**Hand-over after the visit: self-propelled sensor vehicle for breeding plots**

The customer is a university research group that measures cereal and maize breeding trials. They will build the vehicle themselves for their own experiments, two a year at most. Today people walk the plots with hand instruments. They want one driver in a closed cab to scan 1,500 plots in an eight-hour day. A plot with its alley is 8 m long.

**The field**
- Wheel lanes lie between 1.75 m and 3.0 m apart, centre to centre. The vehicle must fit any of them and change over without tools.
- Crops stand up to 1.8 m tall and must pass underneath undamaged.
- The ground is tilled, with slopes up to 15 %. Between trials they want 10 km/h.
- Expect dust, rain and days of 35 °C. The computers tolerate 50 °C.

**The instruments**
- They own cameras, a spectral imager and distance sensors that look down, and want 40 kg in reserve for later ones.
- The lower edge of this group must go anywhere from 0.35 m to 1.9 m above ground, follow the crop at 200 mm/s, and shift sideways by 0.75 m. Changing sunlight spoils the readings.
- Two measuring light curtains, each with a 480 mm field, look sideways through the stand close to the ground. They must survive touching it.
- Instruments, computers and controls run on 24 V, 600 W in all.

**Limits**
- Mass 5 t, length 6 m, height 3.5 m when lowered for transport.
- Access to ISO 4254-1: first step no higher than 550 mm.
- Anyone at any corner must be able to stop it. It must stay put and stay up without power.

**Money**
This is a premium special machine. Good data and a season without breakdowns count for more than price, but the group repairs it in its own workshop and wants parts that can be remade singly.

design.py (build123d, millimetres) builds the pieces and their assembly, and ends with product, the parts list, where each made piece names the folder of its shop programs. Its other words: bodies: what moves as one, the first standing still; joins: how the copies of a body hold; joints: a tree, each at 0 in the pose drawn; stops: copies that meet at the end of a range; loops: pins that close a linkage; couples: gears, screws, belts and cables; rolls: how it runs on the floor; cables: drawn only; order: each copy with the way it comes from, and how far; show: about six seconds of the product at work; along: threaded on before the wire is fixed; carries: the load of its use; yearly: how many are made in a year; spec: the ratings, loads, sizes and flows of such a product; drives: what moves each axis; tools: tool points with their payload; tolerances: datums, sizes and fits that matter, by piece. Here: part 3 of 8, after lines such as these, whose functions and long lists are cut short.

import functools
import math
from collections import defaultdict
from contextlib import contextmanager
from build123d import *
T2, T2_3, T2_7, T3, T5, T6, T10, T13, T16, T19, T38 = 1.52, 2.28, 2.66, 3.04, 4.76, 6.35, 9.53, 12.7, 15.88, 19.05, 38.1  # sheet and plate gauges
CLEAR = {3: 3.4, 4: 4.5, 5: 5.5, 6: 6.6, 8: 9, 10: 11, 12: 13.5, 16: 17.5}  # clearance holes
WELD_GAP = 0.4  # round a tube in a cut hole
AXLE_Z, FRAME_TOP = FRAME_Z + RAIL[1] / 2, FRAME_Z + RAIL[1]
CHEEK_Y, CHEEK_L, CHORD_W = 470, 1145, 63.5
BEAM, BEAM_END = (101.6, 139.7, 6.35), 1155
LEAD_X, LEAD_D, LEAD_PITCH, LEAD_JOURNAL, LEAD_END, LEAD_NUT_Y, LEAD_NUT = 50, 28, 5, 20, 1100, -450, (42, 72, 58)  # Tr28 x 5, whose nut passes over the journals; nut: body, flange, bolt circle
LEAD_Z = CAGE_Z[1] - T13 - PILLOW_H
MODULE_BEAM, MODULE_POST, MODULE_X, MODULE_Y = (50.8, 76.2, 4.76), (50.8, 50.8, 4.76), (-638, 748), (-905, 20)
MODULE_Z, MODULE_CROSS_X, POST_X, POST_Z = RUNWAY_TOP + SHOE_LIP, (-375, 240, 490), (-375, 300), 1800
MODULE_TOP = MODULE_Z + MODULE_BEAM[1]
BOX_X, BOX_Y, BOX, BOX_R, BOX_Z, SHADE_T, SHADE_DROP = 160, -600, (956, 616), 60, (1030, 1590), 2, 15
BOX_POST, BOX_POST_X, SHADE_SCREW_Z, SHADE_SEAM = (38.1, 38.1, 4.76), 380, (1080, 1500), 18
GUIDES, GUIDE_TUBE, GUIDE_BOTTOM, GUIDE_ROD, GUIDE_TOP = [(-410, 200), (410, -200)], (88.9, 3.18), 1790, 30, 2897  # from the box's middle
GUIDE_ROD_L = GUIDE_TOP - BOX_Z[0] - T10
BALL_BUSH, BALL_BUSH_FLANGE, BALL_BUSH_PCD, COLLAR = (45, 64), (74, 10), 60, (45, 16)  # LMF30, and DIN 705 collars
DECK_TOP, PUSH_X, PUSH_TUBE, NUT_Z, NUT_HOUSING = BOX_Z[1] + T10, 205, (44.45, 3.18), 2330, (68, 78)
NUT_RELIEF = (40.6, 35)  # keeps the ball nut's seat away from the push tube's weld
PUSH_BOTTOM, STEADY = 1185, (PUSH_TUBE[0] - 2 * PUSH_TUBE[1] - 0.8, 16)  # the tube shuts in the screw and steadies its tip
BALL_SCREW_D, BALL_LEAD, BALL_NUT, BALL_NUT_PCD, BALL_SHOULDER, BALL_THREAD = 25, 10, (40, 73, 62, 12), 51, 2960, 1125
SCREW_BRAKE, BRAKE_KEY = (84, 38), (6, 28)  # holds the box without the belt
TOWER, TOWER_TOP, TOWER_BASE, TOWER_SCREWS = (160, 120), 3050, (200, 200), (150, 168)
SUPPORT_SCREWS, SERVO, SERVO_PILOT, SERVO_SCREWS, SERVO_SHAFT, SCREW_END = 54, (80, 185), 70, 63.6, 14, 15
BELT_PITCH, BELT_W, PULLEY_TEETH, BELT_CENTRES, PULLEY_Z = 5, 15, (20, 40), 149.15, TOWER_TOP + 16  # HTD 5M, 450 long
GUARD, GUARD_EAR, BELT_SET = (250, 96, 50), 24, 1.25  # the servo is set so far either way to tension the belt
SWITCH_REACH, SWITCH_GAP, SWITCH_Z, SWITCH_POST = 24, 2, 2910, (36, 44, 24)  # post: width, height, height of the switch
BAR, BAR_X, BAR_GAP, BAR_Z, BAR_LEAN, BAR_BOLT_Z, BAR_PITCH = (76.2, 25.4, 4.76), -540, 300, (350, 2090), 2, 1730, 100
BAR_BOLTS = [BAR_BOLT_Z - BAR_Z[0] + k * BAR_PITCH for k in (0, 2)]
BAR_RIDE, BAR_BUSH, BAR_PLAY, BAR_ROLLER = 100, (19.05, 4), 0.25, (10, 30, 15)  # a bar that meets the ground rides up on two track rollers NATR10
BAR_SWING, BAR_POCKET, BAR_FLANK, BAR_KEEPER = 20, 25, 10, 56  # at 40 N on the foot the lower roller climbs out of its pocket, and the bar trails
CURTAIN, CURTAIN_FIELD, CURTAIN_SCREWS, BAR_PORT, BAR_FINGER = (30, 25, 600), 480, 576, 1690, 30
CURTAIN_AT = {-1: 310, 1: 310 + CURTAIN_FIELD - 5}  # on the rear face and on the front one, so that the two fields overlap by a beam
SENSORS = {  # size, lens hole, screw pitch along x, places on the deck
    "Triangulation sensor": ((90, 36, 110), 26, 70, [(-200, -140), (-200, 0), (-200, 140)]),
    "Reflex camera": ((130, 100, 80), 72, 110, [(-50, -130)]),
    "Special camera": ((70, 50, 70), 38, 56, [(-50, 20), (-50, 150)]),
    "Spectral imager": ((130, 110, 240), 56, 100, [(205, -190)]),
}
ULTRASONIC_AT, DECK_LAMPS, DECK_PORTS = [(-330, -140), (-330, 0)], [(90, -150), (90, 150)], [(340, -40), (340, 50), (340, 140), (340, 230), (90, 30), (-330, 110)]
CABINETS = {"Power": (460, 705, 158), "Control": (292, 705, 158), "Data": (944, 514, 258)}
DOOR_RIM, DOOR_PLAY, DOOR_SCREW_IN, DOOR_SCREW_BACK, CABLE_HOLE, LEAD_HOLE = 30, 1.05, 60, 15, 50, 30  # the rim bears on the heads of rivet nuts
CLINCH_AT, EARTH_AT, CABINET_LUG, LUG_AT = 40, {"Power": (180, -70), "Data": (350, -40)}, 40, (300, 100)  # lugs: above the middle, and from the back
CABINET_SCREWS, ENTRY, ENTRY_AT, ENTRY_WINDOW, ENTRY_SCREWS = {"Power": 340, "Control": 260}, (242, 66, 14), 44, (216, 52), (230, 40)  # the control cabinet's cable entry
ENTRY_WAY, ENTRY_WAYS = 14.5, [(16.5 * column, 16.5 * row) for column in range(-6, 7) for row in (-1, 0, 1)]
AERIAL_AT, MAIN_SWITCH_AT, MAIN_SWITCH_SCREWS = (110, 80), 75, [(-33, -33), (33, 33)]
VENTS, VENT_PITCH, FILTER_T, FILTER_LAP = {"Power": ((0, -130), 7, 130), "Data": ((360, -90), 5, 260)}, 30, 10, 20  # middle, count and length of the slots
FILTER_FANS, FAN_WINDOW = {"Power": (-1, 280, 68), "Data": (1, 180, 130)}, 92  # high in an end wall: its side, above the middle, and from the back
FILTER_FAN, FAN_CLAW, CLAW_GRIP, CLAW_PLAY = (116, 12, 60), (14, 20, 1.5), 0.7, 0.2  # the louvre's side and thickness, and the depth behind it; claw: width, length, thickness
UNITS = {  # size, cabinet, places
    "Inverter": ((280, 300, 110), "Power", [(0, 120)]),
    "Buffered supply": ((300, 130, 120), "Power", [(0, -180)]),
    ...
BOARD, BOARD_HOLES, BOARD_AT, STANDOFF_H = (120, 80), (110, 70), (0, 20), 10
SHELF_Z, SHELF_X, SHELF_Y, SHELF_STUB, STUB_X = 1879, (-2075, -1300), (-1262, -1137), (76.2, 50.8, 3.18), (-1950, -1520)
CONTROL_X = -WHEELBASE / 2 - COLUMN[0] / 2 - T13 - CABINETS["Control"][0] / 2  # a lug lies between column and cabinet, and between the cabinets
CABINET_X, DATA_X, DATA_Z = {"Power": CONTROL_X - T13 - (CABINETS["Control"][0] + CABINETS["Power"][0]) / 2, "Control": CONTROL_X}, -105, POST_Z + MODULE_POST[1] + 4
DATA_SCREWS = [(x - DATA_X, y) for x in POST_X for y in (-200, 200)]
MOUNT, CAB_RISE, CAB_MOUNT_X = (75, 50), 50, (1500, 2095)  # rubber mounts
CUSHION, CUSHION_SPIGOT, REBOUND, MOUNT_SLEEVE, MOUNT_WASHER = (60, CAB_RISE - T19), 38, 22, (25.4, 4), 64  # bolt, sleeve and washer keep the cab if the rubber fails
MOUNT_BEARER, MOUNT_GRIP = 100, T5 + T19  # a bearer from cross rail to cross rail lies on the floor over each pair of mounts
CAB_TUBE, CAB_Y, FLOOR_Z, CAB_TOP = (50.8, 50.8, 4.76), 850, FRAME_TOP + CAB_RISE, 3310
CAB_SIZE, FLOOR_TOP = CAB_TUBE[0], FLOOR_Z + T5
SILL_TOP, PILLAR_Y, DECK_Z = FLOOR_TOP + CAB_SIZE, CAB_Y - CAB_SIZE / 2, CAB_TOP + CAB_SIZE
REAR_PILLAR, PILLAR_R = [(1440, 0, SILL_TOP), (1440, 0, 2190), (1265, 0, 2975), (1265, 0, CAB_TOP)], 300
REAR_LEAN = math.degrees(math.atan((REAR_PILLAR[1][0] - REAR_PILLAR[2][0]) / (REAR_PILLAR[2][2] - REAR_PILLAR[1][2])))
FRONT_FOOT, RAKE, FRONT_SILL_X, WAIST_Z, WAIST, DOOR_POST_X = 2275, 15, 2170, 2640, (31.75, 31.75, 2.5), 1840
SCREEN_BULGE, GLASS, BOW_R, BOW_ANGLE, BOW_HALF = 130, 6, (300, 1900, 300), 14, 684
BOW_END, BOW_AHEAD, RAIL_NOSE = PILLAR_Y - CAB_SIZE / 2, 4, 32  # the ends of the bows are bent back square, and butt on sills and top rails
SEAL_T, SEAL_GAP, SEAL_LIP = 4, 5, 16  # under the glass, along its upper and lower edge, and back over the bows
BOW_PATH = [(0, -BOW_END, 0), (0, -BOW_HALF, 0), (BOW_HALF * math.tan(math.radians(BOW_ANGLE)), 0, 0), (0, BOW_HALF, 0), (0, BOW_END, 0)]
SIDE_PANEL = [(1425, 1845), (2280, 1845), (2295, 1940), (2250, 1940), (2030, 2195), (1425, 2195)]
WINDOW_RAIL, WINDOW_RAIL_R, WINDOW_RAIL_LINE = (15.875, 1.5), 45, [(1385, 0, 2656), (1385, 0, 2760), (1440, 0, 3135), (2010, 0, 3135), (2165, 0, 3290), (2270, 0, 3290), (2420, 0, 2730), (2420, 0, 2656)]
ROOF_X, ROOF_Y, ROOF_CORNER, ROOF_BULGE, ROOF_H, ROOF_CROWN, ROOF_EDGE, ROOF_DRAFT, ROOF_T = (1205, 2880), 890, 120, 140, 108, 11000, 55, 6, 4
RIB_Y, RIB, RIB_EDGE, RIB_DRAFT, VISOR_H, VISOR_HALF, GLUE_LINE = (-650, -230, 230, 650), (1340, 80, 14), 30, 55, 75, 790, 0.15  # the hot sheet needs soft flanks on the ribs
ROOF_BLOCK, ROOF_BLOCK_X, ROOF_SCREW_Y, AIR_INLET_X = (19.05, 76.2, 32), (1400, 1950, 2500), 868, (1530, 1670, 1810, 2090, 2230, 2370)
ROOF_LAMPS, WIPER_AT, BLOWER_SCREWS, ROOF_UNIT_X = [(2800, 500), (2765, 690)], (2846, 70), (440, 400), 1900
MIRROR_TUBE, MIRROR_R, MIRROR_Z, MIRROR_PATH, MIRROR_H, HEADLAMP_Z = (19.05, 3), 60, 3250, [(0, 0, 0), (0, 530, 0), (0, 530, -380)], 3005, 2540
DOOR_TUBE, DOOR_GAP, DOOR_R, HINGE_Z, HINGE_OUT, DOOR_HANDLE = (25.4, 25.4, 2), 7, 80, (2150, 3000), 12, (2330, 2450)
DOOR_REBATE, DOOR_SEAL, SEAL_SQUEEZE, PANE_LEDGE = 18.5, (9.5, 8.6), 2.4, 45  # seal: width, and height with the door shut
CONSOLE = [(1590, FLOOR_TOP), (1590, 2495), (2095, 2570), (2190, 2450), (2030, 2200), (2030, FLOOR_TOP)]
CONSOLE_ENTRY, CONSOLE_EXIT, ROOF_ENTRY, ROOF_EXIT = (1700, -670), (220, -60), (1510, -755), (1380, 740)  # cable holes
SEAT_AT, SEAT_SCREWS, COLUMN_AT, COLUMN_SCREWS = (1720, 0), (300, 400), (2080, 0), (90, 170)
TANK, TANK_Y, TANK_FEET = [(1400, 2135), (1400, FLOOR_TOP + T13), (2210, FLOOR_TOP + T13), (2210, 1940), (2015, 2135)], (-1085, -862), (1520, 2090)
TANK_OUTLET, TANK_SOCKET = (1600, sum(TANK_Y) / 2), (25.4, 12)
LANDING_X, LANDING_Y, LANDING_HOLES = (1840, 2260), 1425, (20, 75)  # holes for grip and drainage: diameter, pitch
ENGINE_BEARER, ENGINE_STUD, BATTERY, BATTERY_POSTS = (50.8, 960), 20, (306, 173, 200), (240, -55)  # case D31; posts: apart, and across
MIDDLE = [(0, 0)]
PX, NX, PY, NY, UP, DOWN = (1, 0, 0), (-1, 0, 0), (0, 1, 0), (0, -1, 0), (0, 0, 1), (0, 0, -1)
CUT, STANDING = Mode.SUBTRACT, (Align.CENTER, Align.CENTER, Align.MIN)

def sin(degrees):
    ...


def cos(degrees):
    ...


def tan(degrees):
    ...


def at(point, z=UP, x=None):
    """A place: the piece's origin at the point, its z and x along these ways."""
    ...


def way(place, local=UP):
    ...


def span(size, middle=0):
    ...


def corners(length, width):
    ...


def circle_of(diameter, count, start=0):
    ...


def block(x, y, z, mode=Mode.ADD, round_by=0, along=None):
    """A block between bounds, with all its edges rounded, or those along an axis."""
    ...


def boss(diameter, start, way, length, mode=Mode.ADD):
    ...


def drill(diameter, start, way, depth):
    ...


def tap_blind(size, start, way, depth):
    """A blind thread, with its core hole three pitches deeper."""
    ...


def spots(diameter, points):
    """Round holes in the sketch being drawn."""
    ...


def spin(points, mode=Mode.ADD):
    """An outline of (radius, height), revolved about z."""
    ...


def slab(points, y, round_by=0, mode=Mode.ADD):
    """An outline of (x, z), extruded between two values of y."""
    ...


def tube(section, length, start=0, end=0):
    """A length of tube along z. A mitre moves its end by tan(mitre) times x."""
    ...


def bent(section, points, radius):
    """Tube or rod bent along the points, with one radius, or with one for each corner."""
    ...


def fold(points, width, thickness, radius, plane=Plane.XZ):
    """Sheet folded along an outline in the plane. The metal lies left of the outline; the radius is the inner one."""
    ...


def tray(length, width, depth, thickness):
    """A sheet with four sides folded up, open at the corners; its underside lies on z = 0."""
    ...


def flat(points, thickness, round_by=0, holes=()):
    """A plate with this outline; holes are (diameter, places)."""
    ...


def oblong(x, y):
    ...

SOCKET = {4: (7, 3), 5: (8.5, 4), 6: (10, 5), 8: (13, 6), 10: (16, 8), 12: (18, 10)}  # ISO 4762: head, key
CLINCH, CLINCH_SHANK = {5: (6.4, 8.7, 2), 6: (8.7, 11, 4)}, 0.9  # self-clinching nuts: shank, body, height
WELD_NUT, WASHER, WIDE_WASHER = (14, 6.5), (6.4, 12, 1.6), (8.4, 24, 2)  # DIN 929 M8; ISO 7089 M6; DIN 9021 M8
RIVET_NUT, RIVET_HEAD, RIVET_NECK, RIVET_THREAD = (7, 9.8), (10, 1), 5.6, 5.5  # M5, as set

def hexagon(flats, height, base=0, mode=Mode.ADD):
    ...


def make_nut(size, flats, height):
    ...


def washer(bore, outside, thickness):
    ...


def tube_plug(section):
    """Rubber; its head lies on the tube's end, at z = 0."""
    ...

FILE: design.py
def make_module_plate():
    """In the box's coordinates."""
    with BuildPart() as plate:
        with BuildSketch() as outline:
            Polygon(*oblong((MODULE_CROSS_X[0] - BOX_X - 15, BOX[0] / 2), (MODULE_Y[0] - BOX_Y - 15, BOX[1] / 2 - 20)), align=None)
            fillet(outline.vertices(), 15)
            with Locations((-230, -80)):
                RectangleRounded(520, 340, 40, mode=CUT)
            spots(80, [(PUSH_X, 0)])
            spots(8, [(PUSH_X + x, y) for x, y in corners(*TOWER_SCREWS)])
            spots(BALL_BUSH[0] + 0.3, GUIDES)
            spots(6, [(gx + x, gy + y) for gx, gy in GUIDES for x, y in circle_of(BALL_BUSH_PCD, 4, 45)])
        extrude(amount=T10)
    return plate.part


def make_nut_post():
    foot = MODULE_TOP + T10 - LEAD_Z
    return flat([(-75, foot), (75, foot), (42, 42), (-42, 42)], T19, holes=[(LEAD_NUT[0] + 0.4, [(0, 0)]), (6, circle_of(LEAD_NUT[2], 4, 45))])


def make_guide_tube():
    return tube(GUIDE_TUBE, MODULE_TOP - GUIDE_BOTTOM - T10)


def make_guide_end_plate():
    with BuildPart() as plate:
        with BuildSketch():
            Circle(GUIDE_TUBE[0] / 2)
            spots(BALL_BUSH[0] + 0.3, [(0, 0)])
            spots(6, circle_of(BALL_BUSH_PCD, 4, 45))
        extrude(amount=T10)
    return plate.part


def make_ball_bush():
    with BuildPart() as bush:
        bore, body, flange = GUIDE_ROD / 2 + 0.03, BALL_BUSH[0] / 2, BALL_BUSH_FLANGE[1]
        spin([(bore, flange - BALL_BUSH[1]), (body, flange - BALL_BUSH[1]), (body, 0), (BALL_BUSH_FLANGE[0] / 2, 0), (BALL_BUSH_FLANGE[0] / 2, flange), (bore, flange)])
        for x, y in circle_of(BALL_BUSH_PCD, 4, 45):
            drill(CLEAR[6], (x, y, 0), UP, flange)
    return bush.part


def make_guide_rod():
    with BuildPart() as rod:
        Cylinder(GUIDE_ROD / 2, GUIDE_ROD_L, align=STANDING)
        chamfer(rod.edges().filter_by(GeomType.CIRCLE), 1)
        drill(12, (0, 0, 0), UP, 30)
        drill(12, (0, 0, GUIDE_ROD_L), DOWN, 30)
    return rod.part


def make_stop_collar():
    with BuildPart() as collar:
        add(tube((COLLAR[0], (COLLAR[0] - GUIDE_ROD) / 2 - 0.02), COLLAR[1]))
        drill(8, (0, 0, COLLAR[1] / 2), PX, COLLAR[0])
    return collar.part


def make_tower():
    """Its web lies on z = 0; y runs up from the tower's middle."""
    foot = MODULE_TOP + 2 * T10
    with BuildPart() as tower:
        fold([(-TOWER[0] / 2, TOWER[1]), (-TOWER[0] / 2, 0), (TOWER[0] / 2, 0), (TOWER[0] / 2, TOWER[1])], TOWER_TOP - foot, T5, 6)
        drill(12, (0, SWITCH_Z - (TOWER_TOP + foot) / 2, 0), UP, T5)
    return tower.part


def make_switch_post():
    return flat(oblong(span(SWITCH_POST[0]), (0, SWITCH_POST[1])), T10, holes=[(12, [(0, SWITCH_POST[2])])])


def make_tower_base():
    return flat(oblong(span(TOWER_BASE[0]), span(TOWER_BASE[1])), T10, 12, [(100, [(0, 0)]), (CLEAR[8], corners(*TOWER_SCREWS))])


def make_tower_head():
    servo = [(x - BELT_CENTRES, y) for x, y in corners(SERVO_SCREWS, SERVO_SCREWS)]
    guard = [(x - BELT_CENTRES / 2, y) for x, y in corners(GUARD[0] - 130, GUARD[1] + GUARD_EAR)]
    return flat(oblong((-BELT_CENTRES - 55, TOWER[0] / 2 + 6), span(GUARD[1] + 2 * GUARD_EAR + 6)), T10, 12,
                [(44, [(0, 0)]), (SERVO_PILOT + 2 * BELT_SET, [(-BELT_CENTRES, 0)]), (6 + 2 * BELT_SET, servo), (CLEAR[6], corners(SUPPORT_SCREWS, SUPPORT_SCREWS)), (5, guard)])


def make_belt_guard():
    """A hat section with both ends folded down; its top lies on z = 0."""
    half, depth = GUARD[1] / 2, GUARD[2] - T2
    with BuildPart() as guard:
        fold([(-half - GUARD_EAR - 3, depth), (-half + 3, depth), (-half + 3, 0), (half - 3, 0), (half - 3, depth), (half + GUARD_EAR + 3, depth)], GUARD[0], T2, T2)
        ends = span(GUARD[0] + 4 * T2 + 2)
        fold([(ends[0], depth - 1), (ends[0], 0), (ends[1], 0), (ends[1], depth - 1)], GUARD[1] - 4 * T2 - 8, T2, T2, Plane.YZ)
        for y, x in corners(GUARD[0] - 130, GUARD[1] + GUARD_EAR):
            drill(CLEAR[5], (x, y, depth), UP, T2)
    return guard.part


def make_ball_screw():
    """The shoulder lies on z = 0: the thread hangs below, journal and keyed drive end stand above."""
    top = PULLEY_Z - BALL_SHOULDER
    with BuildPart() as screw:
        spin([(0, -BALL_THREAD), (BALL_SCREW_D / 2, -BALL_THREAD), (BALL_SCREW_D / 2, 0), (10, 0), (10, top), (SCREW_END / 2, top), (SCREW_END / 2, top + 28), (0, top + 28)])
        block((4, SCREW_END / 2 + 2), span(5), (top + 9, top + 26))
        block((8, 12.5), span(BRAKE_KEY[0]), span(BRAKE_KEY[1], SCREW_BRAKE[1] / 2))
        drill(8, (0, 0, -BALL_THREAD), UP, 20)
    return screw.part


def make_ball_nut():
    with BuildPart() as nut:
        bore, body = BALL_SCREW_D / 2, BALL_NUT[0] / 2 - 0.03
        spin([(bore, -BALL_NUT[1]), (body, -BALL_NUT[1]), (body, 0), (BALL_NUT[2] / 2, 0), (BALL_NUT[2] / 2, BALL_NUT[3]), (bore, BALL_NUT[3])])
        for x, y in circle_of(BALL_NUT_PCD, 4, 45):
            drill(CLEAR[6], (x, y, 0), UP, BALL_NUT[3])
    return nut.part


def make_support_housing():
    height = TOWER_TOP - BALL_SHOULDER
    with BuildPart() as housing:
        block(span(70), span(70), (height - 16, height), round_by=8, along=Axis.Z)
        boss(57, (0, 0, 0), UP, height)
        boss(SCREW_BRAKE[0], (0, 0, 0), UP, SCREW_BRAKE[1])
        drill(32.2, (0, 0, 0), UP, height)
        for x, y in corners(SUPPORT_SCREWS, SUPPORT_SCREWS):
            drill(6, (x, y, height), DOWN, 16)
    return housing.part


def make_support_ring():
    """The bearings' inner rings and the brake's keyed hub."""
    height = TOWER_TOP - BALL_SHOULDER + 1
    with BuildPart() as ring:
        add(tube((32, 6), height))
        block((0, 12.8), span(BRAKE_KEY[0]), (0, height), CUT)
    return ring.part


def make_screw_lock_nut():
    return make_nut(20, 30, 13)


def make_servo_case():
    with BuildPart() as case:
        block(span(SERVO[0]), span(SERVO[0]), (-12, 0), round_by=6, along=Axis.Z)
        block(span(SERVO[0]), span(SERVO[0]), (-140, -12), round_by=26, along=Axis.Z)
        boss(68, (0, 0, -140), DOWN, SERVO[1] - 140)  # brake and encoder
        boss(SERVO_PILOT, (0, 0, 0), UP, 3)
        boss(26, (0, 30, -160), PY, 30)  # plug
        drill(SERVO_SHAFT + 0.1, (0, 0, 3), DOWN, 30)
        drill(40.4, (0, 0, -27), DOWN, 90)
        for x, y in corners(SERVO_SCREWS, SERVO_SCREWS):
            drill(6, (x, y, 0), DOWN, 12)
    return case.part


def make_servo_rotor():
    top = PULLEY_Z - TOWER_TOP
    with BuildPart() as rotor:
        spin([(0, -116.8), (20, -116.8), (20, -27.2), (SERVO_SHAFT / 2, -27.2), (SERVO_SHAFT / 2, top + 28), (0, top + 28)])
        block((4, SERVO_SHAFT / 2 + 2), span(5), (top + 9, top + 26))
    return rotor.part


def pulley(teeth, bore):
    tips = teeth * BELT_PITCH / math.pi / 2 - 0.57
    with BuildPart() as wheel:
        spin([(bore / 2, 0), (min(tips, 20), 0), (min(tips, 20), 8), (tips + 3.5, 8), (tips + 3.5, 9.5), (tips, 9.5), (tips, 26.5), (tips + 3.5, 26.5), (tips + 3.5, 28), (bore / 2, 28)])
        with BuildSketch(Plane.XY.offset(9.5)):
            with PolarLocations(tips, teeth):
                RectangleRounded(4.4, 3.3, 1.4)
        extrude(amount=17, mode=CUT)
        block((0, bore / 2 + 2.3), span(5), (0, 28), CUT)
        drill(5, (0, 0, 4), PY, 21)
    return wheel.part


def make_motor_pulley():
    return pulley(PULLEY_TEETH[0], SERVO_SHAFT)


def make_screw_pulley():
    return pulley(PULLEY_TEETH[1], SCREW_END)


def make_toothed_belt():
    """Round the small pulley at the origin and the large one at +x; drawn with the teeth of its two straight runs."""
    small, large = (teeth * BELT_PITCH / math.pi / 2 for teeth in PULLEY_TEETH)
    slope = math.degrees(math.asin((large - small) / BELT_CENTRES))
    with BuildPart() as belt:
        with BuildSketch():
            for grow, mode in ((1.17, Mode.ADD), (-0.57, CUT)):
                Circle(small + grow, mode=mode)
                with Locations((BELT_CENTRES, 0)):
                    Circle(large + grow, mode=mode)
                Polygon(*[(x - (r + grow) * sin(slope), up * (r + grow) * cos(slope)) for x, r, up in ((0, small, -1), (BELT_CENTRES, large, -1), (BELT_CENTRES, large, 1), (0, small, 1))], align=None, mode=mode)
            with Locations(*[(s * cos(slope) - (small - 1) * sin(slope), up * (s * sin(slope) + (small - 1) * cos(slope))) for up in (1, -1) for s in range(15, 135, BELT_PITCH)]):
                Circle(1.45)
        extrude(amount=BELT_W)
    return belt.part

def make_limit_switch():
    with BuildPart() as switch:
        boss(12, (0, 0, -SWITCH_REACH), UP, SWITCH_REACH + 20)
        hexagon(17, 4)
    return switch.part


# ================================================================ measuring box and light curtains
def make_box_ring():
    with BuildPart() as ring:
        with BuildSketch():
            RectangleRounded(*BOX, BOX_R)
            RectangleRounded(BOX[0] - 2 * 42, BOX[1] - 2 * 42, 20, mode=CUT)
            for x, y in GUIDES:  # corners that carry the guide rods
                sx, sy = math.copysign(1, x), math.copysign(1, y)
                corner = [(sx * (BOX[0] / 2 - 30), sy * (BOX[1] / 2 - 30)), (sx * (BOX[0] / 2 - 240), sy * (BOX[1] / 2 - 30)), (sx * (BOX[0] / 2 - 30), sy * (BOX[1] / 2 - 240))]
                Polygon(*corner[::int(sx * sy)], align=None)
            spots(CLEAR[12], GUIDES)
        extrude(amount=T10)
    return ring.part


def make_box_deck():
    with BuildPart() as deck:
        with BuildSketch():
            RectangleRounded(*BOX, BOX_R)
            spots(GUIDE_TUBE[0] + 10, GUIDES)
            spots(PUSH_TUBE[0] + WELD_GAP, [(PUSH_X, 0)])
            for _, lens, pitch, where in SENSORS.values():
                spots(lens, where)
                spots(CLEAR[5], [(x + dx, y) for x, y in where for dx in span(pitch)])
            spots(18, ULTRASONIC_AT)
            spots(8, DECK_LAMPS)
            spots(14, [(x, y + 60) for x, y in DECK_LAMPS])  # for the lamps' leads
            spots(5, DECK_PORTS)
        extrude(amount=T10)
    return deck.part


def make_box_post():
    with BuildPart() as post:
        add(tube(BOX_POST, BOX_Z[1] - BOX_Z[0] - T10))
        for z in SHADE_SCREW_Z:
            for x in span(SHADE_SEAM):
                drill(4, (x, -BOX_POST[1] / 2, z - BOX_Z[0] - T10), PY, BOX_POST[2])
    return post.part


def make_push_tube():
    return tube(PUSH_TUBE, NUT_Z - NUT_HOUSING[1] - PUSH_BOTTOM)


def make_push_tube_plug():
    return tube_plug(PUSH_TUBE)


def make_screw_steady():
    r, height = STEADY[0] / 2, STEADY[1]
    with BuildPart() as steady:
        spin([(CLEAR[8] / 2, 0), (r, 0), (r, height - 1), (r - 1, height), (CLEAR[8] / 2, height)])
    return steady.part


def make_nut_housing():
    with BuildPart() as housing:
        bore, r, height = BALL_NUT[0] / 2, NUT_HOUSING[0] / 2, NUT_HOUSING[1]
        spin([(bore, 0), (r, 0), (r, height - 1), (r - 1, height), (bore + 0.5, height), (bore, height - 0.5)])
        drill(NUT_RELIEF[0], (0, 0, 0), UP, NUT_RELIEF[1])
        for x, y in circle_of(BALL_NUT_PCD, 4, 45):
            tap_blind(6, (x, y, height), DOWN, 15)
    return housing.part


def make_shade():
    """Half of the skirt: its long side lies on z = 0, and y runs up from its middle."""
    half, depth, middle = BOX[0] / 2 + SHADE_T, BOX[1] / 2 + SHADE_T, (BOX_Z[0] - SHADE_DROP + DECK_TOP) / 2
    with BuildPart() as shade:
        fold([(-half, depth - 0.5), (-half, 0), (half, 0), (half, depth - 0.5)], DECK_TOP - BOX_Z[0] + SHADE_DROP, SHADE_T, BOX_R)
        for z in SHADE_SCREW_Z:
            for side in (-1, 1):
                drill(CLEAR[4], (side * (BOX_POST_X + SHADE_SEAM / 2), z - middle, 0), UP, SHADE_T)
                drill(CLEAR[4], (side * half, z - middle, depth - SHADE_SEAM / 2), (-side, 0, 0), SHADE_T)
    return shade.part


def sensor_body(name, round_by=4):
    """A case that stands on the deck and looks down through it."""
    size, lens, pitch, _ = SENSORS[name]
    block(span(size[0]), span(size[1]), (0, size[2]), round_by=round_by, along=Axis.Z)
    boss(lens - 4, (0, 0, 0), DOWN, lens)
    drill(lens - 10, (0, 0, -lens), UP, 3)
    boss(14, (0, 0, size[2]), UP, 12)  # plug
    for x in span(pitch):
        drill(5, (x, 0, 0), UP, 10)
    return size


def make_triangulation_sensor():
    with BuildPart() as sensor:
        sensor_body("Triangulation sensor")
    return sensor.part


def make_reflex_camera():
    with BuildPart() as camera:
        size = sensor_body("Reflex camera", 14)
        block(span(44), (size[1] / 2 - 5, size[1] / 2 + 20), (12, size[2] - 8), round_by=8)  # viewfinder
    return camera.part


def make_special_camera():
    with BuildPart() as camera:
        sensor_body("Special camera")
    return camera.part


def make_spectral_imager():
    with BuildPart() as imager:
        size = sensor_body("Spectral imager")
        for x in range(-48, 49, 12):  # cooling ribs
            block(span(4, x), span(size[1] + 16), (30, size[2] - 15))
    return imager.part


def make_ultrasonic_sensor():
    with BuildPart() as sensor:
        boss(18, (0, 0, -30), UP, 80)
        hexagon(24, 5)
    return sensor.part


def make_halogen_lamp():
    with BuildPart() as lamp:
        spin([(0, -9), (4, -9), (4, 0), (20, 0), (20, 35), (38, 55), (48, 90), (44, 90), (34, 60), (0, 45)])
    return lamp.part


def make_bar_plate():
    """Its notch, whose floor lies at x = 0, takes the bar beam; y is the height over the beam's underside.
    The upper roller runs in a slot. The lower one rests in a pocket, over which the window opens to the rear."""
    edge, apart, r = POST_X[0] - MODULE_POST[0] / 2, BAR_BOLTS[1] - BAR_BOLTS[0], BAR_ROLLER[1] / 2 + BAR_PLAY
    pivot = Pos(BAR_X + BAR_BOLTS[1] * sin(BAR_LEAN) - edge, BAR_Z[0] + BAR_BOLTS[1] * cos(BAR_LEAN) - POST_Z) * Rot(0, 0, -BAR_LEAN)
    (low, high), top, bottom = span(MODULE_POST[1] + WELD_GAP, MODULE_POST[1] / 2), pivot.position.Y + BAR_RIDE + 40, pivot.position.Y - apart - 40
    notch = [(BAR_FINGER, low - BAR_FINGER), (BAR_FINGER, low), (0, low), (0, high), (BAR_FINGER, high), (BAR_FINGER, high + BAR_FINGER)]
    back, down = -apart * sin(BAR_SWING), -apart * cos(BAR_SWING)
    with BuildSketch() as window:
        Polygon((0, BAR_PLAY - apart), (0, BAR_RIDE - BAR_PLAY - apart), (back, down + BAR_RIDE), (back, down + BAR_POCKET), (-BAR_POCKET * tan(BAR_FLANK), BAR_POCKET - apart), align=None)
        offset(amount=r)
        with Locations((0, BAR_RIDE / 2)):
            SlotCenterToCenter(BAR_RIDE - 2 * BAR_PLAY, 2 * r, rotation=90)
    with BuildPart() as plate:
        with BuildSketch():
            Polygon(*notch, (-40, top), (-130, top), (-188, high + BAR_FINGER), (-188, bottom + 25), (-130, bottom), (-55, bottom), align=None)
            add(pivot * window.sketch, mode=CUT)
        extrude(amount=T19, dir=UP)
    return plate.part


def make_bar_bush():
    """With the roller it spaces the keeper off the bar, a little wider than the plate between them."""
    return tube(BAR_BUSH, T19 + 2 * BAR_PLAY - BAR_ROLLER[2])


def make_bar_roller_core():
    (bore, _, width), collar = BAR_ROLLER, 11.5
    with BuildPart() as core:
        spin([(bore / 2, 0), (collar, 0), (collar, 2), (9, 2), (9, width - 2), (collar, width - 2), (collar, width), (bore / 2, width)])
    return core.part


def make_bar_roller():
    (_, outside, width), collar = BAR_ROLLER, 11.6
    with BuildPart() as ring:
        spin([(collar, 0.5), (outside / 2 - 0.6, 0.5), (outside / 2, 1.1), (outside / 2, width - 1.1), (outside / 2 - 0.6, width - 0.5), (collar, width - 0.5),
              (collar, width - 2.05), (9.03, width - 2.05), (9.03, 2.05), (collar, 2.05)])
    return ring.part


def make_bar_keeper():
    """From the lower bolt, along x."""
    apart = BAR_BOLTS[1] - BAR_BOLTS[0]
    with BuildPart() as keeper:
        with BuildSketch():
            SlotCenterPoint((apart / 2, 0), (0, 0), BAR_KEEPER)
            spots(CLEAR[10], [(0, 0), (apart, 0)])
        extrude(amount=T5)
    return keeper.part


def make_bar_foot():
    """A domed plug, on which the bar skids; its head lies on the tube's end, at z = 0."""
    with BuildPart() as foot:
        block(span(BAR[0]), span(BAR[1]), (0, 10), round_by=1.5 * BAR[2], along=Axis.Z)
        fillet(foot.faces().sort_by(Axis.Z)[-1].edges(), 7)
        block(span(BAR[0] - 2 * BAR[2] + 0.2), span(BAR[1] - 2 * BAR[2] + 0.2), (-12, 0), round_by=0.5 * BAR[2], along=Axis.Z)
    return foot.part


def make_curtain_bar():
    """A row of holes sets its height."""
    with BuildPart() as bar:
        add(tube(BAR, BAR_Z[1] - BAR_Z[0]))
        for k in range(-3, 3):
            drill(CLEAR[10], (0, BAR[1] / 2, BAR_BOLTS[0] + k * BAR_PITCH), NY, BAR[2])
            drill(SOCKET[10][0] + 2, (0, -BAR[1] / 2, BAR_BOLTS[0] + k * BAR_PITCH), PY, BAR[2])  # the screw's head bears on the far wall
        for face, middle in CURTAIN_AT.items():
            for z in span(CURTAIN_SCREWS, middle):
                drill(4, (face * BAR[0] / 2, 0, z), (-face, 0, 0), BAR[2])
        drill(5, (0, -BAR[1] / 2, BAR_PORT), PY, BAR[2])
    return bar.part


def make_light_curtain():
    """Emitter or receiver; it lies on z = 0, its length along x, its window toward +y."""
    with BuildPart() as curtain:
        block(span(CURTAIN[2]), span(CURTAIN[1]), (0, 4))
        block(span(CURTAIN[2] - 46), span(CURTAIN[1]), (0, CURTAIN[0]))
        block(span(CURTAIN_FIELD), (CURTAIN[1] / 2 - 1, CURTAIN[1] / 2), (10, 22), CUT)
        for x in span(CURTAIN_SCREWS):
            drill(CLEAR[4], (x, 0, 0), UP, 4)
    return curtain.part


# ================================================================ cabinets and electrics
def unit_screws(name):
    return [(x, 0) for x in span(UNITS[name][0][0] - 30)]


def door_screws(name):
    """Places on the door's upper and lower rim."""
    width, height, depth = CABINETS[name]
    return [at((x, up * (height / 2 + DOOR_PLAY + T2), depth - DOOR_SCREW_BACK), (0, up, 0)) for up in (1, -1) for x in span(width - 2 * DOOR_SCREW_IN)]


def clinch_seats(name):
    """The places of the M6 clinch nuts, on the inner faces."""
    width, height, _ = CABINETS[name]
    if name == "Data":
        return [Pos(x, y, T2_7) for x, y in DATA_SCREWS]
    seats = [at((x, T2_7 - height / 2, CLINCH_AT), PY) for x in span(CABINET_SCREWS[name])]
    if name == "Power":
        seats += [at((AERIAL_AT[0], height / 2 - T2_7, AERIAL_AT[1]), NY), *[at((T2_7 - width / 2, y, MAIN_SWITCH_AT + z), PX) for z, y in MAIN_SWITCH_SCREWS]]
    return seats


def rivet_seats(name):
    """The places of the door's rivet nuts, on the outer faces."""
    return [place * Pos(0, 0, -T2 - DOOR_PLAY) for place in door_screws(name)]


def fan_seat(name):
    """The place of the filter fan, on the outer face."""
    side, y, z = FILTER_FANS[name]
    return at((side * CABINETS[name][0] / 2, y, z), (side, 0, 0))


def cabinet(name):
    """Its back lies on z = 0, y is up. The open corners are welded up and sealed, and the door has a foam seal."""
    width, height, depth = CABINETS[name]
    with BuildPart() as body:
        tray(width, height, depth, T2_7)
        for diameter, seats in ((CLINCH[6][0], clinch_seats(name)), (RIVET_NUT[0], rivet_seats(name))):
            for seat in seats:
                drill(diameter, seat.position, way(seat, DOWN), T2_7)
        for unit, (_, home, where) in UNITS.items():
            for x, y in where if home == name else ():
                for dx, dy in unit_screws(unit):
                    drill(CLEAR[5], (x + dx, y + dy, 0), UP, T2_7)
        if name in EARTH_AT:
            drill(6, (*EARTH_AT[name], 0), UP, T2_7)
        if name in FILTER_FANS:
            with Locations(fan_seat(name)):
                Box(FAN_WINDOW, FAN_WINDOW, 2 * T2_7, mode=CUT)
        if name == "Data":
            for side in (-1, 1):
                drill(CABLE_HOLE, (side * width / 2, -150, depth / 2), (-side, 0, 0), T2_7)
        if name == "Power":
            drill(CABLE_HOLE, (0, -height / 2, 60), PY, T2_7)
            drill(25, (-width / 2, 0, MAIN_SWITCH_AT), PX, T2_7)
        if name == "Control":
            block(span(ENTRY_WINDOW[0]), (-height / 2, T2_7 - height / 2), span(ENTRY_WINDOW[1], ENTRY_AT), CUT, 4, Axis.Y)
            drill(CLEAR[6], (-width / 2, *LUG_AT), PX, width)
            for x, y in corners(*BOARD_HOLES):
                drill(CLEAR[3], (BOARD_AT[0] + x, BOARD_AT[1] + y, 0), UP, T2_7)
    return body.part


def cabinet_door(name):
    """Its face lies on z = 0."""
    width, height, depth = CABINETS[name]
    with BuildPart() as door:
        tray(width + 2 * (DOOR_PLAY + T2), height + 2 * (DOOR_PLAY + T2), DOOR_RIM, T2)
        for place in door_screws(name):
            drill(CLEAR[5], (place.position.X, place.position.Y, DOOR_SCREW_BACK + 2 * T2), -Vector(way(place)), T2)
        if name in VENTS:
            (x, y), count, length = VENTS[name]
            for k in range(count):
                block(span(6, x + (k - (count - 1) / 2) * VENT_PITCH), span(length, y), (0, T2), CUT, 2.9, Axis.Z)
    return door.part


def vent_filter(name):
    """Stuck on behind the door's slots: a rain baffle, a mat and a grid in one frame."""
    _, count, length = VENTS[name]
    size = ((count - 1) * VENT_PITCH + 2 * FILTER_LAP, length + 2 * FILTER_LAP)
    with BuildPart() as frame:
        block(span(size[0]), span(size[1]), (0, FILTER_T), round_by=6, along=Axis.Z)
        block(span(size[0] - FILTER_LAP), span(size[1] - FILTER_LAP), (0, 3), CUT)
    return frame.part


def make_power_filter():
    return vent_filter("Power")


def make_data_filter():
    return vent_filter("Data")


def make_filter_fan():
    """It draws air in by the door's filter, and blows it out through its own mat and louvre. The louvre's back lies on z = 0, x is up; four claws snap in behind the sheet."""
    (size, height, depth), (width, length, thickness), duct, catch = FILTER_FAN, FAN_CLAW, FAN_WINDOW - 0.6, -T2_7 - CLAW_PLAY
    with BuildPart() as fan:
        block(span(size), span(size), (0, height), round_by=6, along=Axis.Z)
        block(span(duct), span(duct), (-length - 5, 0), round_by=4, along=Axis.Z)
        block(span(80), span(80), (-depth, -length - 5), round_by=6, along=Axis.Z)
        block((-45, -40), span(20), (-depth, 15 - depth))  # terminals
        spin([(18, -depth), (38, -depth), (38, 3 - depth), (18, 3 - depth)], CUT)  # the finger guard's face
        with Locations((0, 0, height)), GridLocations(12, 0, 8, 1):
            Box(8, FAN_WINDOW, height, mode=CUT)
        with PolarLocations(duct / 2, 4), Locations((0, 0, -length)):
            Box(2 * (thickness + 2 * CLAW_GRIP), width + 2, length, align=STANDING, mode=CUT)
        for turn in range(0, 360, 90):
            with BuildSketch(Plane.XZ.rotated((0, 0, turn))) as claw:
                Polygon((duct / 2 - thickness, -length), (duct / 2, -length), (duct / 2, -length / 2), (FAN_WINDOW / 2 + CLAW_GRIP, catch), (duct / 2 - thickness, catch), align=None)
            extrude(claw.sketch, amount=width / 2, both=True)
    return fan.part


def make_power_cabinet():
    return cabinet("Power")


def make_control_cabinet():
    return cabinet("Control")


def make_data_cabinet():
    return cabinet("Data")


def make_power_door():
    return cabinet_door("Power")


def make_control_door():
    return cabinet_door("Control")


def make_data_door():
    return cabinet_door("Data")


def make_cabinet_flap():
    return flat(oblong(span(CABINETS["Power"][0] - 10), span(170)), T2, 4)


def make_cabinet_lug():
    return flat(oblong(span(CABINET_LUG), span(CABINET_LUG)), T13, 5, [(6, [(0, 0)])])


def make_earth_stud():
    with BuildPart() as stud:
        spin([(0, 0), (3, 0), (3, 15.4), (2.4, 16), (0, 16)])
    return stud.part


def make_earth_tag():
    with BuildPart() as tag:
        boss(WASHER[1], (0, 0, 0), UP, 1)
        block((-14, 0), span(6), (0, 1))
        boss(5, (-12, 0, 2.5), NX, 9)
        drill(WASHER[0], (0, 0, 0), UP, 1)
    return tag.part


def make_shelf_stub():
    return tube(SHELF_STUB, SHELF_Z - AXLE_Z - BEAM[1] / 2)


def make_cabinet_shelf():
    """From the middle of its inner edge."""
    middle = sum(SHELF_X) / 2
    with BuildPart() as shelf:
        with BuildSketch():
            RectangleRounded(SHELF_X[1] - SHELF_X[0], SHELF_Y[1] - SHELF_Y[0], 8, align=(Align.CENTER, Align.MAX))
            spots(CLEAR[6], [(x - middle, -CLINCH_AT) for name, x0 in CABINET_X.items() for x in span(CABINET_SCREWS[name], x0)])
            spots(CABLE_HOLE, [(CABINET_X["Power"] - middle, -60)])
            with Locations((CONTROL_X - middle, -ENTRY_AT)):
                RectangleRounded(*ENTRY_WINDOW, 4, mode=CUT)
                spots(5, corners(*ENTRY_SCREWS))
        extrude(amount=T6)
    return shelf.part


def make_cable_entry():
    """A split frame with a way for each cable, which goes in with its plug on. The slit rubber inserts and blanks in the ways are left out."""
    with BuildPart() as frame:
        with BuildSketch():
            RectangleRounded(*ENTRY[:2], 5)
            spots(ENTRY_WAY, ENTRY_WAYS)
            spots(CLEAR[5], corners(*ENTRY_SCREWS))
        extrude(amount=ENTRY[2])
    return frame.part


def electric_unit(name, ribs=0, plugs=2):
    """A case on the cabinet's back, with cooling ribs and plugs on its front."""
    width, height, depth = UNITS[name][0]
    with BuildPart() as unit:
        block(span(width), span(height), (0, depth - 10), round_by=3, along=Axis.Z)
        for k in range(ribs):
            block(span(3, (k - (ribs - 1) / 2) * (width - 20) / ribs), (30 - height / 2, height / 2 - 8), (depth - 10, depth))
        for k in range(plugs):
            block(span(0.7 * (width - 10) / plugs, (k - (plugs - 1) / 2) * (width - 10) / plugs), span(14, 14 - height / 2), (depth - 10, depth))
        for x, y in unit_screws(name):
            drill(5, (x, y, 0), UP, 10)
    return unit.part


def make_inverter():
    return electric_unit("Inverter", 12, 3)


def make_buffered_supply():
    return electric_unit("Buffered supply", 8, 4)


def make_safety_relay():
    return electric_unit("Safety relay", 0, 4)


def make_fuse_box():
    return electric_unit("Fuse box", 0, 6)


def make_vehicle_controller():
    return electric_unit("Vehicle controller", 9, 2)


def make_industrial_pc():
    return electric_unit("Industrial PC", 8, 4)


def make_network_switch():
    return electric_unit("Network switch", 0, 8)


def make_fieldbus_terminals():
    return electric_unit("Fieldbus terminals", 10, 10)


def make_servo_drive():
    return electric_unit("Servo drive", 5, 3)


def make_valve_driver_board():
    return flat(oblong(span(BOARD[0]), span(BOARD[1])), 1.6, holes=[(3.2, corners(*BOARD_HOLES))])


def make_board_standoff():
    return make_nut(3, 5.5, STANDOFF_H)


def make_aerial():
    with BuildPart() as aerial:
        spin([(0, -10), (3, -10), (3, 0), (14, 0), (14, 10), (8, 25), (6, 230), (0, 232)])
    return aerial.part


def make_main_switch():
    with BuildPart() as switch:
        block(span(90), span(90), (0, 14), round_by=8, along=Axis.Z)
        boss(60, (0, 0, 14), UP, 12)
        block(span(20), span(80), (26, 48), round_by=6)
        boss(24, (0, 0, 0), DOWN, 22)  # terminals
        for x, y in MAIN_SWITCH_SCREWS:
            drill(CLEAR[6], (x, y, 0), UP, 14)
    return switch.part


# ================================================================ cab: outlines are (x, z) in the vehicle's side view
def front_x(z):
    """The middle of the windscreen pillar at this height."""
    return FRONT_FOOT + (z - SILL_TOP) * tan(RAKE)


def screen_x(z):
    return front_x(z) + CAB_SIZE / 2 / cos(RAKE)


def rear_x(z):
    (low, _, knee), (high, _, shoulder) = REAR_PILLAR[1:3]
    return low + (high - low) * min(max((z - knee) / (shoulder - knee), 0), 1)


def panel(outline, thickness, round_by=0, holes=()):
    """A flat piece from an outline in the side view; its origin is the outline's first point."""
    x0, z0 = outline[0]
    return flat([(x - x0, z - z0) for x, z in outline], thickness, round_by, [(d, [(x - x0, z - z0) for x, z in where]) for d, where in holes])


def door_outline(inset):
    low, high, rear = SILL_TOP + inset, CAB_TOP - inset, DOOR_POST_X + CAB_SIZE / 2 + inset
    return [(rear, low), (front_x(low) - (CAB_SIZE / 2 + inset) / cos(RAKE), low), (front_x(high) - (CAB_SIZE / 2 + inset) / cos(RAKE), high), (rear, high)]


SHOULDER, KNEE, PANE_TOP = REAR_PILLAR[2][2], REAR_PILLAR[1][2], CAB_TOP + 20
UPPER_PANE = [(rear_x(WAIST_Z + 8), WAIST_Z + 8), (front_x(WAIST_Z + 8) - 8, WAIST_Z + 8), (front_x(PANE_TOP) - 8, PANE_TOP), (rear_x(PANE_TOP), PANE_TOP), (rear_x(SHOULDER), SHOULDER)]
LOWER_PANE = [(rear_x(KNEE + 10), KNEE + 10), (SIDE_PANEL[4][0] + 3, KNEE + 10), (SIDE_PANEL[3][0] + 3, 1945), (front_x(1945) - 8, 1945), (front_x(WAIST_Z - 8) - 8, WAIST_Z - 8), (rear_x(WAIST_Z - 8), WAIST_Z - 8)]
LEDGE_LINE = [(1466, 2175), (2020, 2175), (2238, 1922), (2258, 1922), (2270, 1922 + PANE_LEDGE), (2260, 1922 + PANE_LEDGE), (2042, 2175 + PANE_LEDGE), (1461, 2175 + PANE_LEDGE)]
QUARTER_PANE = [(rear_x(KNEE), SILL_TOP - 20), (DOOR_POST_X - 8, SILL_TOP - 20), (DOOR_POST_X - 8, PANE_TOP), (rear_x(PANE_TOP), PANE_TOP), (rear_x(SHOULDER), SHOULDER), (rear_x(KNEE), KNEE)]
DOOR_LINE = door_outline(DOOR_GAP + DOOR_TUBE[0] / 2)
DOOR_PATH = [(x - DOOR_LINE[0][0], z - WAIST_Z, 0) for x, z in [(DOOR_LINE[0][0], WAIST_Z - 1), *DOOR_LINE, (DOOR_LINE[0][0], WAIST_Z + 1)]]
PILLAR_PATH, RAIL_PATH = ([Vector(p) - Vector(path[0]) for p in path] for path in (REAR_PILLAR, WINDOW_RAIL_LINE))
REAR_PANE_L, PANE_SEAM, BEND_ROOM, SHOULDER_RAIL_IN = (SHOULDER - KNEE) / cos(REAR_LEAN), 7, 38, 5  # panes and panel meet over the cross rails, and are bonded to them
WAIST_X = (rear_x(WAIST_Z) + CAB_SIZE / 2 / cos(REAR_LEAN), front_x(WAIST_Z) - CAB_SIZE / 2 / cos(RAKE))
SILL_X = (REAR_PILLAR[0][0] - CAB_SIZE / 2, screen_x(SILL_TOP) + RAIL_NOSE)
TOP_RAIL_X = (REAR_PILLAR[3][0] - CAB_SIZE / 2, screen_x(CAB_TOP) + RAIL_NOSE)
BOW_CENTRE = BOW_AHEAD + BOW_PATH[2][0] - BOW_R[1] / cos(BOW_ANGLE)
RIDGE_X = (TOP_RAIL_X[0] + CAB_SIZE, screen_x(CAB_TOP) + BOW_CENTRE + math.sqrt((BOW_R[1] - CAB_SIZE / 2) ** 2 - (CAB_SIZE / 2) ** 2) - WELD_GAP / 4)
MOUNT_BEARER_X = (REAR_PILLAR[0][0] + CAB_SIZE / 2, FRONT_SILL_X - CAB_SIZE / 2)
CONSOLE_SLOPE = math.degrees(math.atan2(CONSOLE[2][1] - CONSOLE[1][1], CONSOLE[2][0] - CONSOLE[1][0]))
CONSOLE_TOP = [(150, 0), (290, -55), (420, -55), (420, 30)]  # stop button, panel PC, key switch and joystick: along the top, and across from its middle
TANK_SCREWS = [(x, y) for x in TANK_FEET for y in span(130, sum(TANK_Y) / 2)]
FLOOR_NUTS = [(px + x, py + y) for (px, py), pitch in ((SEAT_AT, SEAT_SCREWS), (COLUMN_AT, COLUMN_SCREWS)) for x, y in corners(*pitch)]


def make_rubber_mount():
    """The cab's floor lies on it, round its spigot."""
    with BuildPart() as mount:
        boss(CUSHION[0], (0, 0, 0), UP, CUSHION[1])
        boss(CUSHION_SPIGOT, (0, 0, CUSHION[1]), UP, MOUNT_GRIP)
        drill(MOUNT_SLEEVE[0], (0, 0, 0), UP, CUSHION[1] + MOUNT_GRIP)
    return mount.part


def make_rebound_cushion():
    return washer(MOUNT_SLEEVE[0], CUSHION[0], REBOUND)


def make_mount_sleeve():
    return tube(MOUNT_SLEEVE, CUSHION[1] + MOUNT_GRIP + REBOUND)


def make_mount_washer():
    with BuildPart() as plate:
        with BuildSketch():
            Circle(MOUNT_WASHER / 2)
            spots(CLEAR[16], MIDDLE)
        extrude(amount=T5)
    return plate.part


def make_engine_mount():
    with BuildPart() as mount:
        boss(MOUNT[0], (0, 0, 0), UP, MOUNT[1])
        boss(12, (0, 0, 0), DOWN, ENGINE_STUD)
        drill(12, (0, 0, MOUNT[1]), DOWN, 18)
    return mount.part


def make_cab_floor():
    """From the middle of its rear edge. An outrigger on the right carries the fuel tank; the one on the left is the landing."""
    x0, nose = SILL_X[0] - 6, SILL_X[1] + 12 - SILL_X[0]
    with BuildPart() as floor:
        with BuildSketch():
            with BuildLine():
                Polyline((nose, CAB_Y + 6), (0, CAB_Y + 6), (0, -CAB_Y - 6), (TANK_FEET[0] - 70 - x0, TANK_Y[0] + 15), (TANK_FEET[1] + 50 - x0, TANK_Y[0] + 15), (nose - 60, -CAB_Y - 6), (nose, -CAB_Y - 6))
                ThreePointArc((nose, -CAB_Y - 6), (nose + SCREEN_BULGE - 18, 0), (nose, CAB_Y + 6))
            make_face()
            Polygon(*oblong([x - x0 for x in LANDING_X], (CAB_Y, LANDING_Y)), align=None)
            with Locations((sum(LANDING_X) / 2 - x0, (CAB_Y + LANDING_Y) / 2)), GridLocations(LANDING_HOLES[1], LANDING_HOLES[1], 4, 7):
                Circle(LANDING_HOLES[0] / 2, mode=CUT)
            spots(CUSHION_SPIGOT, [(x - x0, y) for x in CAB_MOUNT_X for y in span(2 * CHEEK_Y)])
            spots(CLEAR[8], [(x - x0, y) for x, y in TANK_SCREWS + FLOOR_NUTS])
            spots(70, [(COLUMN_AT[0] - x0, COLUMN_AT[1])])  # for the steering hoses
            spots(CABLE_HOLE, [(x - x0, y) for x, y in (CONSOLE_ENTRY, ROOF_ENTRY, TANK_OUTLET)])
        extrude(amount=T5, dir=UP)
    return floor.part


def make_mount_bearer():
    """From the middle of its rear end."""
    rear, front = MOUNT_BEARER_X
    return flat(oblong((0, front - rear), span(MOUNT_BEARER)), T19, holes=[(CUSHION_SPIGOT, [(x - rear, 0) for x in CAB_MOUNT_X])])


def make_cab_sill():
    return tube(CAB_TUBE, SILL_X[1] - SILL_X[0])


def make_cab_cross_rail():
    return tube(CAB_TUBE, 2 * PILLAR_Y - CAB_SIZE)


def make_cab_top_rail():
    return tube(CAB_TUBE, TOP_RAIL_X[1] - TOP_RAIL_X[0])


def make_ridge_rail():
    return tube(CAB_TUBE, RIDGE_X[1] - RIDGE_X[0])


def make_rail_plug():
    """Its head lies on the tube's end, at z = 0."""
    bore = CAB_SIZE - 2 * CAB_TUBE[2] + 0.2
    with BuildPart() as plug:
        block(span(CAB_SIZE), span(CAB_SIZE), (0, 4), round_by=1.5 * CAB_TUBE[2], along=Axis.Z)
        block(span(bore), span(bore), (-12, 0), round_by=0.5 * CAB_TUBE[2], along=Axis.Z)
    return plug.part


def make_rear_pillar():
    return bent(CAB_TUBE, PILLAR_PATH, PILLAR_R)


def make_front_pillar():
    """Drilled through for a head lamp's stud on either side."""
    with BuildPart() as pillar:
        add(tube(CAB_TUBE, (CAB_TOP - SILL_TOP) / cos(RAKE), RAKE, RAKE))
        for side in (-1, 1):
            drill(CLEAR[8], (8, side * CAB_SIZE / 2, (HEADLAMP_Z - SILL_TOP) / cos(RAKE)), (0, -side, 0), CAB_TUBE[2])
    return pillar.part


def make_door_post():
    return tube(CAB_TUBE, CAB_TOP - SILL_TOP)


def make_waist_rail():
    return tube(WAIST, WAIST_X[1] - WAIST_X[0], -REAR_LEAN, RAKE)


def make_screen_bow():
    return bent(CAB_TUBE, BOW_PATH, BOW_R)


def make_window_rail():
    return bent(WINDOW_RAIL, RAIL_PATH, WINDOW_RAIL_R)


def make_mirror_arm():
    return bent(MIRROR_TUBE, MIRROR_PATH, MIRROR_R)


def make_side_panel():
    return panel(SIDE_PANEL, T2)


def make_pane_ledge():
    """Lies behind the seam of side panel and lower pane, from pillar to pillar: welded to the one, bonded to the other."""
    return panel(LEDGE_LINE, T3)


def with_tongue(half, start, end, tip):
    """An outline from y = start that lies on both rear pillars; its tongue goes on between their bends, onto the cross rail."""
    inner = PILLAR_Y - CAB_SIZE / 2 - 2
    return [(-half, start), (half, start), (half, end), (inner, end), (inner, tip), (-inner, tip), (-inner, end), (-half, end)]


def make_rear_panel():
    """y is the height over the floor."""
    knee = KNEE - FLOOR_TOP
    return flat(with_tongue(CAB_Y - 6, 6, knee - BEND_ROOM, knee - PANE_SEAM), T2)

def roof_plan(inset=0):
    """From the middle of the rear edge."""
    rear, front, half = inset, ROOF_X[1] - ROOF_X[0] - inset, ROOF_Y - inset
    radius = (ROOF_Y ** 2 + ROOF_BULGE ** 2) / (2 * ROOF_BULGE) - inset
    corner = front - radius + math.sqrt(radius ** 2 - half ** 2)
    with BuildSketch() as plan:
        with BuildLine():
            Polyline((corner, half), (rear, half), (rear, -half), (corner, -half))
            ThreePointArc((corner, -half), (front, 0), (corner, half))
        make_face()
        fillet(plan.vertices(), ROOF_CORNER - inset)
    return plan.sketch


def make_roof_deck():
    """The left half; turned over, it is the right."""
    with BuildPart() as deck:
        with BuildSketch():
            add(roof_plan())
            split(bisect_by=Plane.ZX)
            spots(CLEAR[8], [(x - ROOF_X[0], y) for x, y in [*ROOF_LAMPS, WIPER_AT]])
            spots(CLEAR[6], [(x - ROOF_X[0], BLOWER_SCREWS[1] / 2) for x in span(BLOWER_SCREWS[0], ROOF_UNIT_X)])
            spots(CLEAR[6], [(x - ROOF_X[0], ROOF_SCREW_Y) for x in ROOF_BLOCK_X])
            with Locations(*[(x - ROOF_X[0], ROOF_SCREW_Y) for x in AIR_INLET_X]):  # fresh air, under the eaves
                SlotOverall(110, 16, mode=CUT)
            spots(LEAD_HOLE, [(ROOF_EXIT[0] - ROOF_X[0], ROOF_EXIT[1])])
            with Locations(*[(ROOF_UNIT_X - ROOF_X[0] + x, 120) for x in range(-150, 151, 50)]):  # air outlet
                SlotOverall(110, 22, rotation=90, mode=CUT)
        extrude(amount=T2, dir=UP)
    return deck.part


@functools.cache
def roof_form(inset, drop=0):
    """The roof as a solid, this far under its outer face: drafted sides, a crown from front to rear, and four ribs."""
    middle = (ROOF_X[1] - ROOF_X[0]) / 2 - 60
    crown = lambda rise: Solid.make_cylinder(ROOF_CROWN + rise - inset, 4 * ROOF_Y, Plane((middle, -2 * ROOF_Y, ROOF_H - ROOF_CROWN), PX, PY))
    with BuildPart() as roof:
        extrude(Pos(0, 0, -drop) * roof_plan(2 + inset / cos(ROOF_DRAFT) - drop * tan(ROOF_DRAFT)), amount=ROOF_H + drop + 20, dir=UP, taper=ROOF_DRAFT)
        add(crown(0), mode=Mode.INTERSECT)
        fillet(roof.faces().sort_by(Axis.Z)[-1].edges(), ROOF_EDGE - inset)
        with BuildPart() as ribs:
            with BuildSketch(Plane.XY.offset(ROOF_H - 40)):
                with Locations(*[(middle, y) for y in RIB_Y]):
                    SlotOverall(*[size + 2 * (40 * tan(RIB_DRAFT) - inset / cos(RIB_DRAFT)) + 20 for size in RIB[:2]])
            extrude(amount=RIB[2] + 42, taper=RIB_DRAFT)
            add(crown(RIB[2]), mode=Mode.INTERSECT)
            fillet([edge for rib in ribs.solids() for edge in rib.faces().sort_by(Axis.Z)[-1].edges()], RIB_EDGE - inset)
        crest = roof.faces().sort_by(SortBy.AREA)[-2:].sort_by(Axis.Z)[-1]
        fillet([edge for wire in crest.inner_wires() for edge in wire.edges()], RIB_EDGE + inset)
    return roof.part


def make_roof():
    with BuildPart() as roof:
        add(roof_form(0))
        add(roof_form(ROOF_T, 5), mode=CUT)
    return roof.part


def make_roof_block():
    """Its screw stands along x; the mitred end, toward +z, is bonded to the roof's side."""
    size, width, length = ROOF_BLOCK
    end = ROOF_Y - 2 - ROOF_T / cos(ROOF_DRAFT) - GLUE_LINE - ROOF_SCREW_Y
    with BuildPart() as seat:
        slab([(-size / 2, end - length), (size / 2, end - length), (size / 2, end - size * tan(ROOF_DRAFT)), (-size / 2, end)], span(width))
        drill(6, (-size / 2, 0, 0), PX, size)
    return seat.part


def make_visor():
    """A rolled strip under the roof's nose; its middle lies on the origin, and it curves toward +z."""
    radius = (ROOF_Y ** 2 + ROOF_BULGE ** 2) / (2 * ROOF_BULGE) - 5
    angle = math.degrees(math.asin((VISOR_HALF - 60) / radius))
    rise = radius * (1 / cos(angle) - 1)
    with BuildPart() as visor:
        fold([(-VISOR_HALF, VISOR_HALF * tan(angle) - rise), (0, -rise), (VISOR_HALF, VISOR_HALF * tan(angle) - rise)], VISOR_H, T2, radius - T2)
    return visor.part


def screen_plan(thickness, lip=0):
    """Flat on both pillars, at x = 0, and bulged between them; a lip reaches back over the bows."""
    edge, half = CAB_Y - 4, PILLAR_Y - CAB_SIZE / 2
    with BuildSketch() as plan:
        with BuildLine():
            for y in (-1, 1):
                Polyline(*[(-lip, y * half)] * (lip > 0), (0, y * half), (0, y * edge), (thickness, y * edge), (thickness, y * half))
            for x in (-lip, thickness):
                ThreePointArc((x, half), (SCREEN_BULGE + x, 0), (x, -half))
        make_face()
    return plan.sketch


def make_windscreen():
    """It stands on z = 0."""
    with BuildPart() as screen:
        extrude(screen_plan(GLASS), amount=(CAB_TOP - SILL_TOP - 2 * SEAL_GAP) / cos(RAKE), dir=(sin(RAKE), 0, cos(RAKE)))
    return screen.part
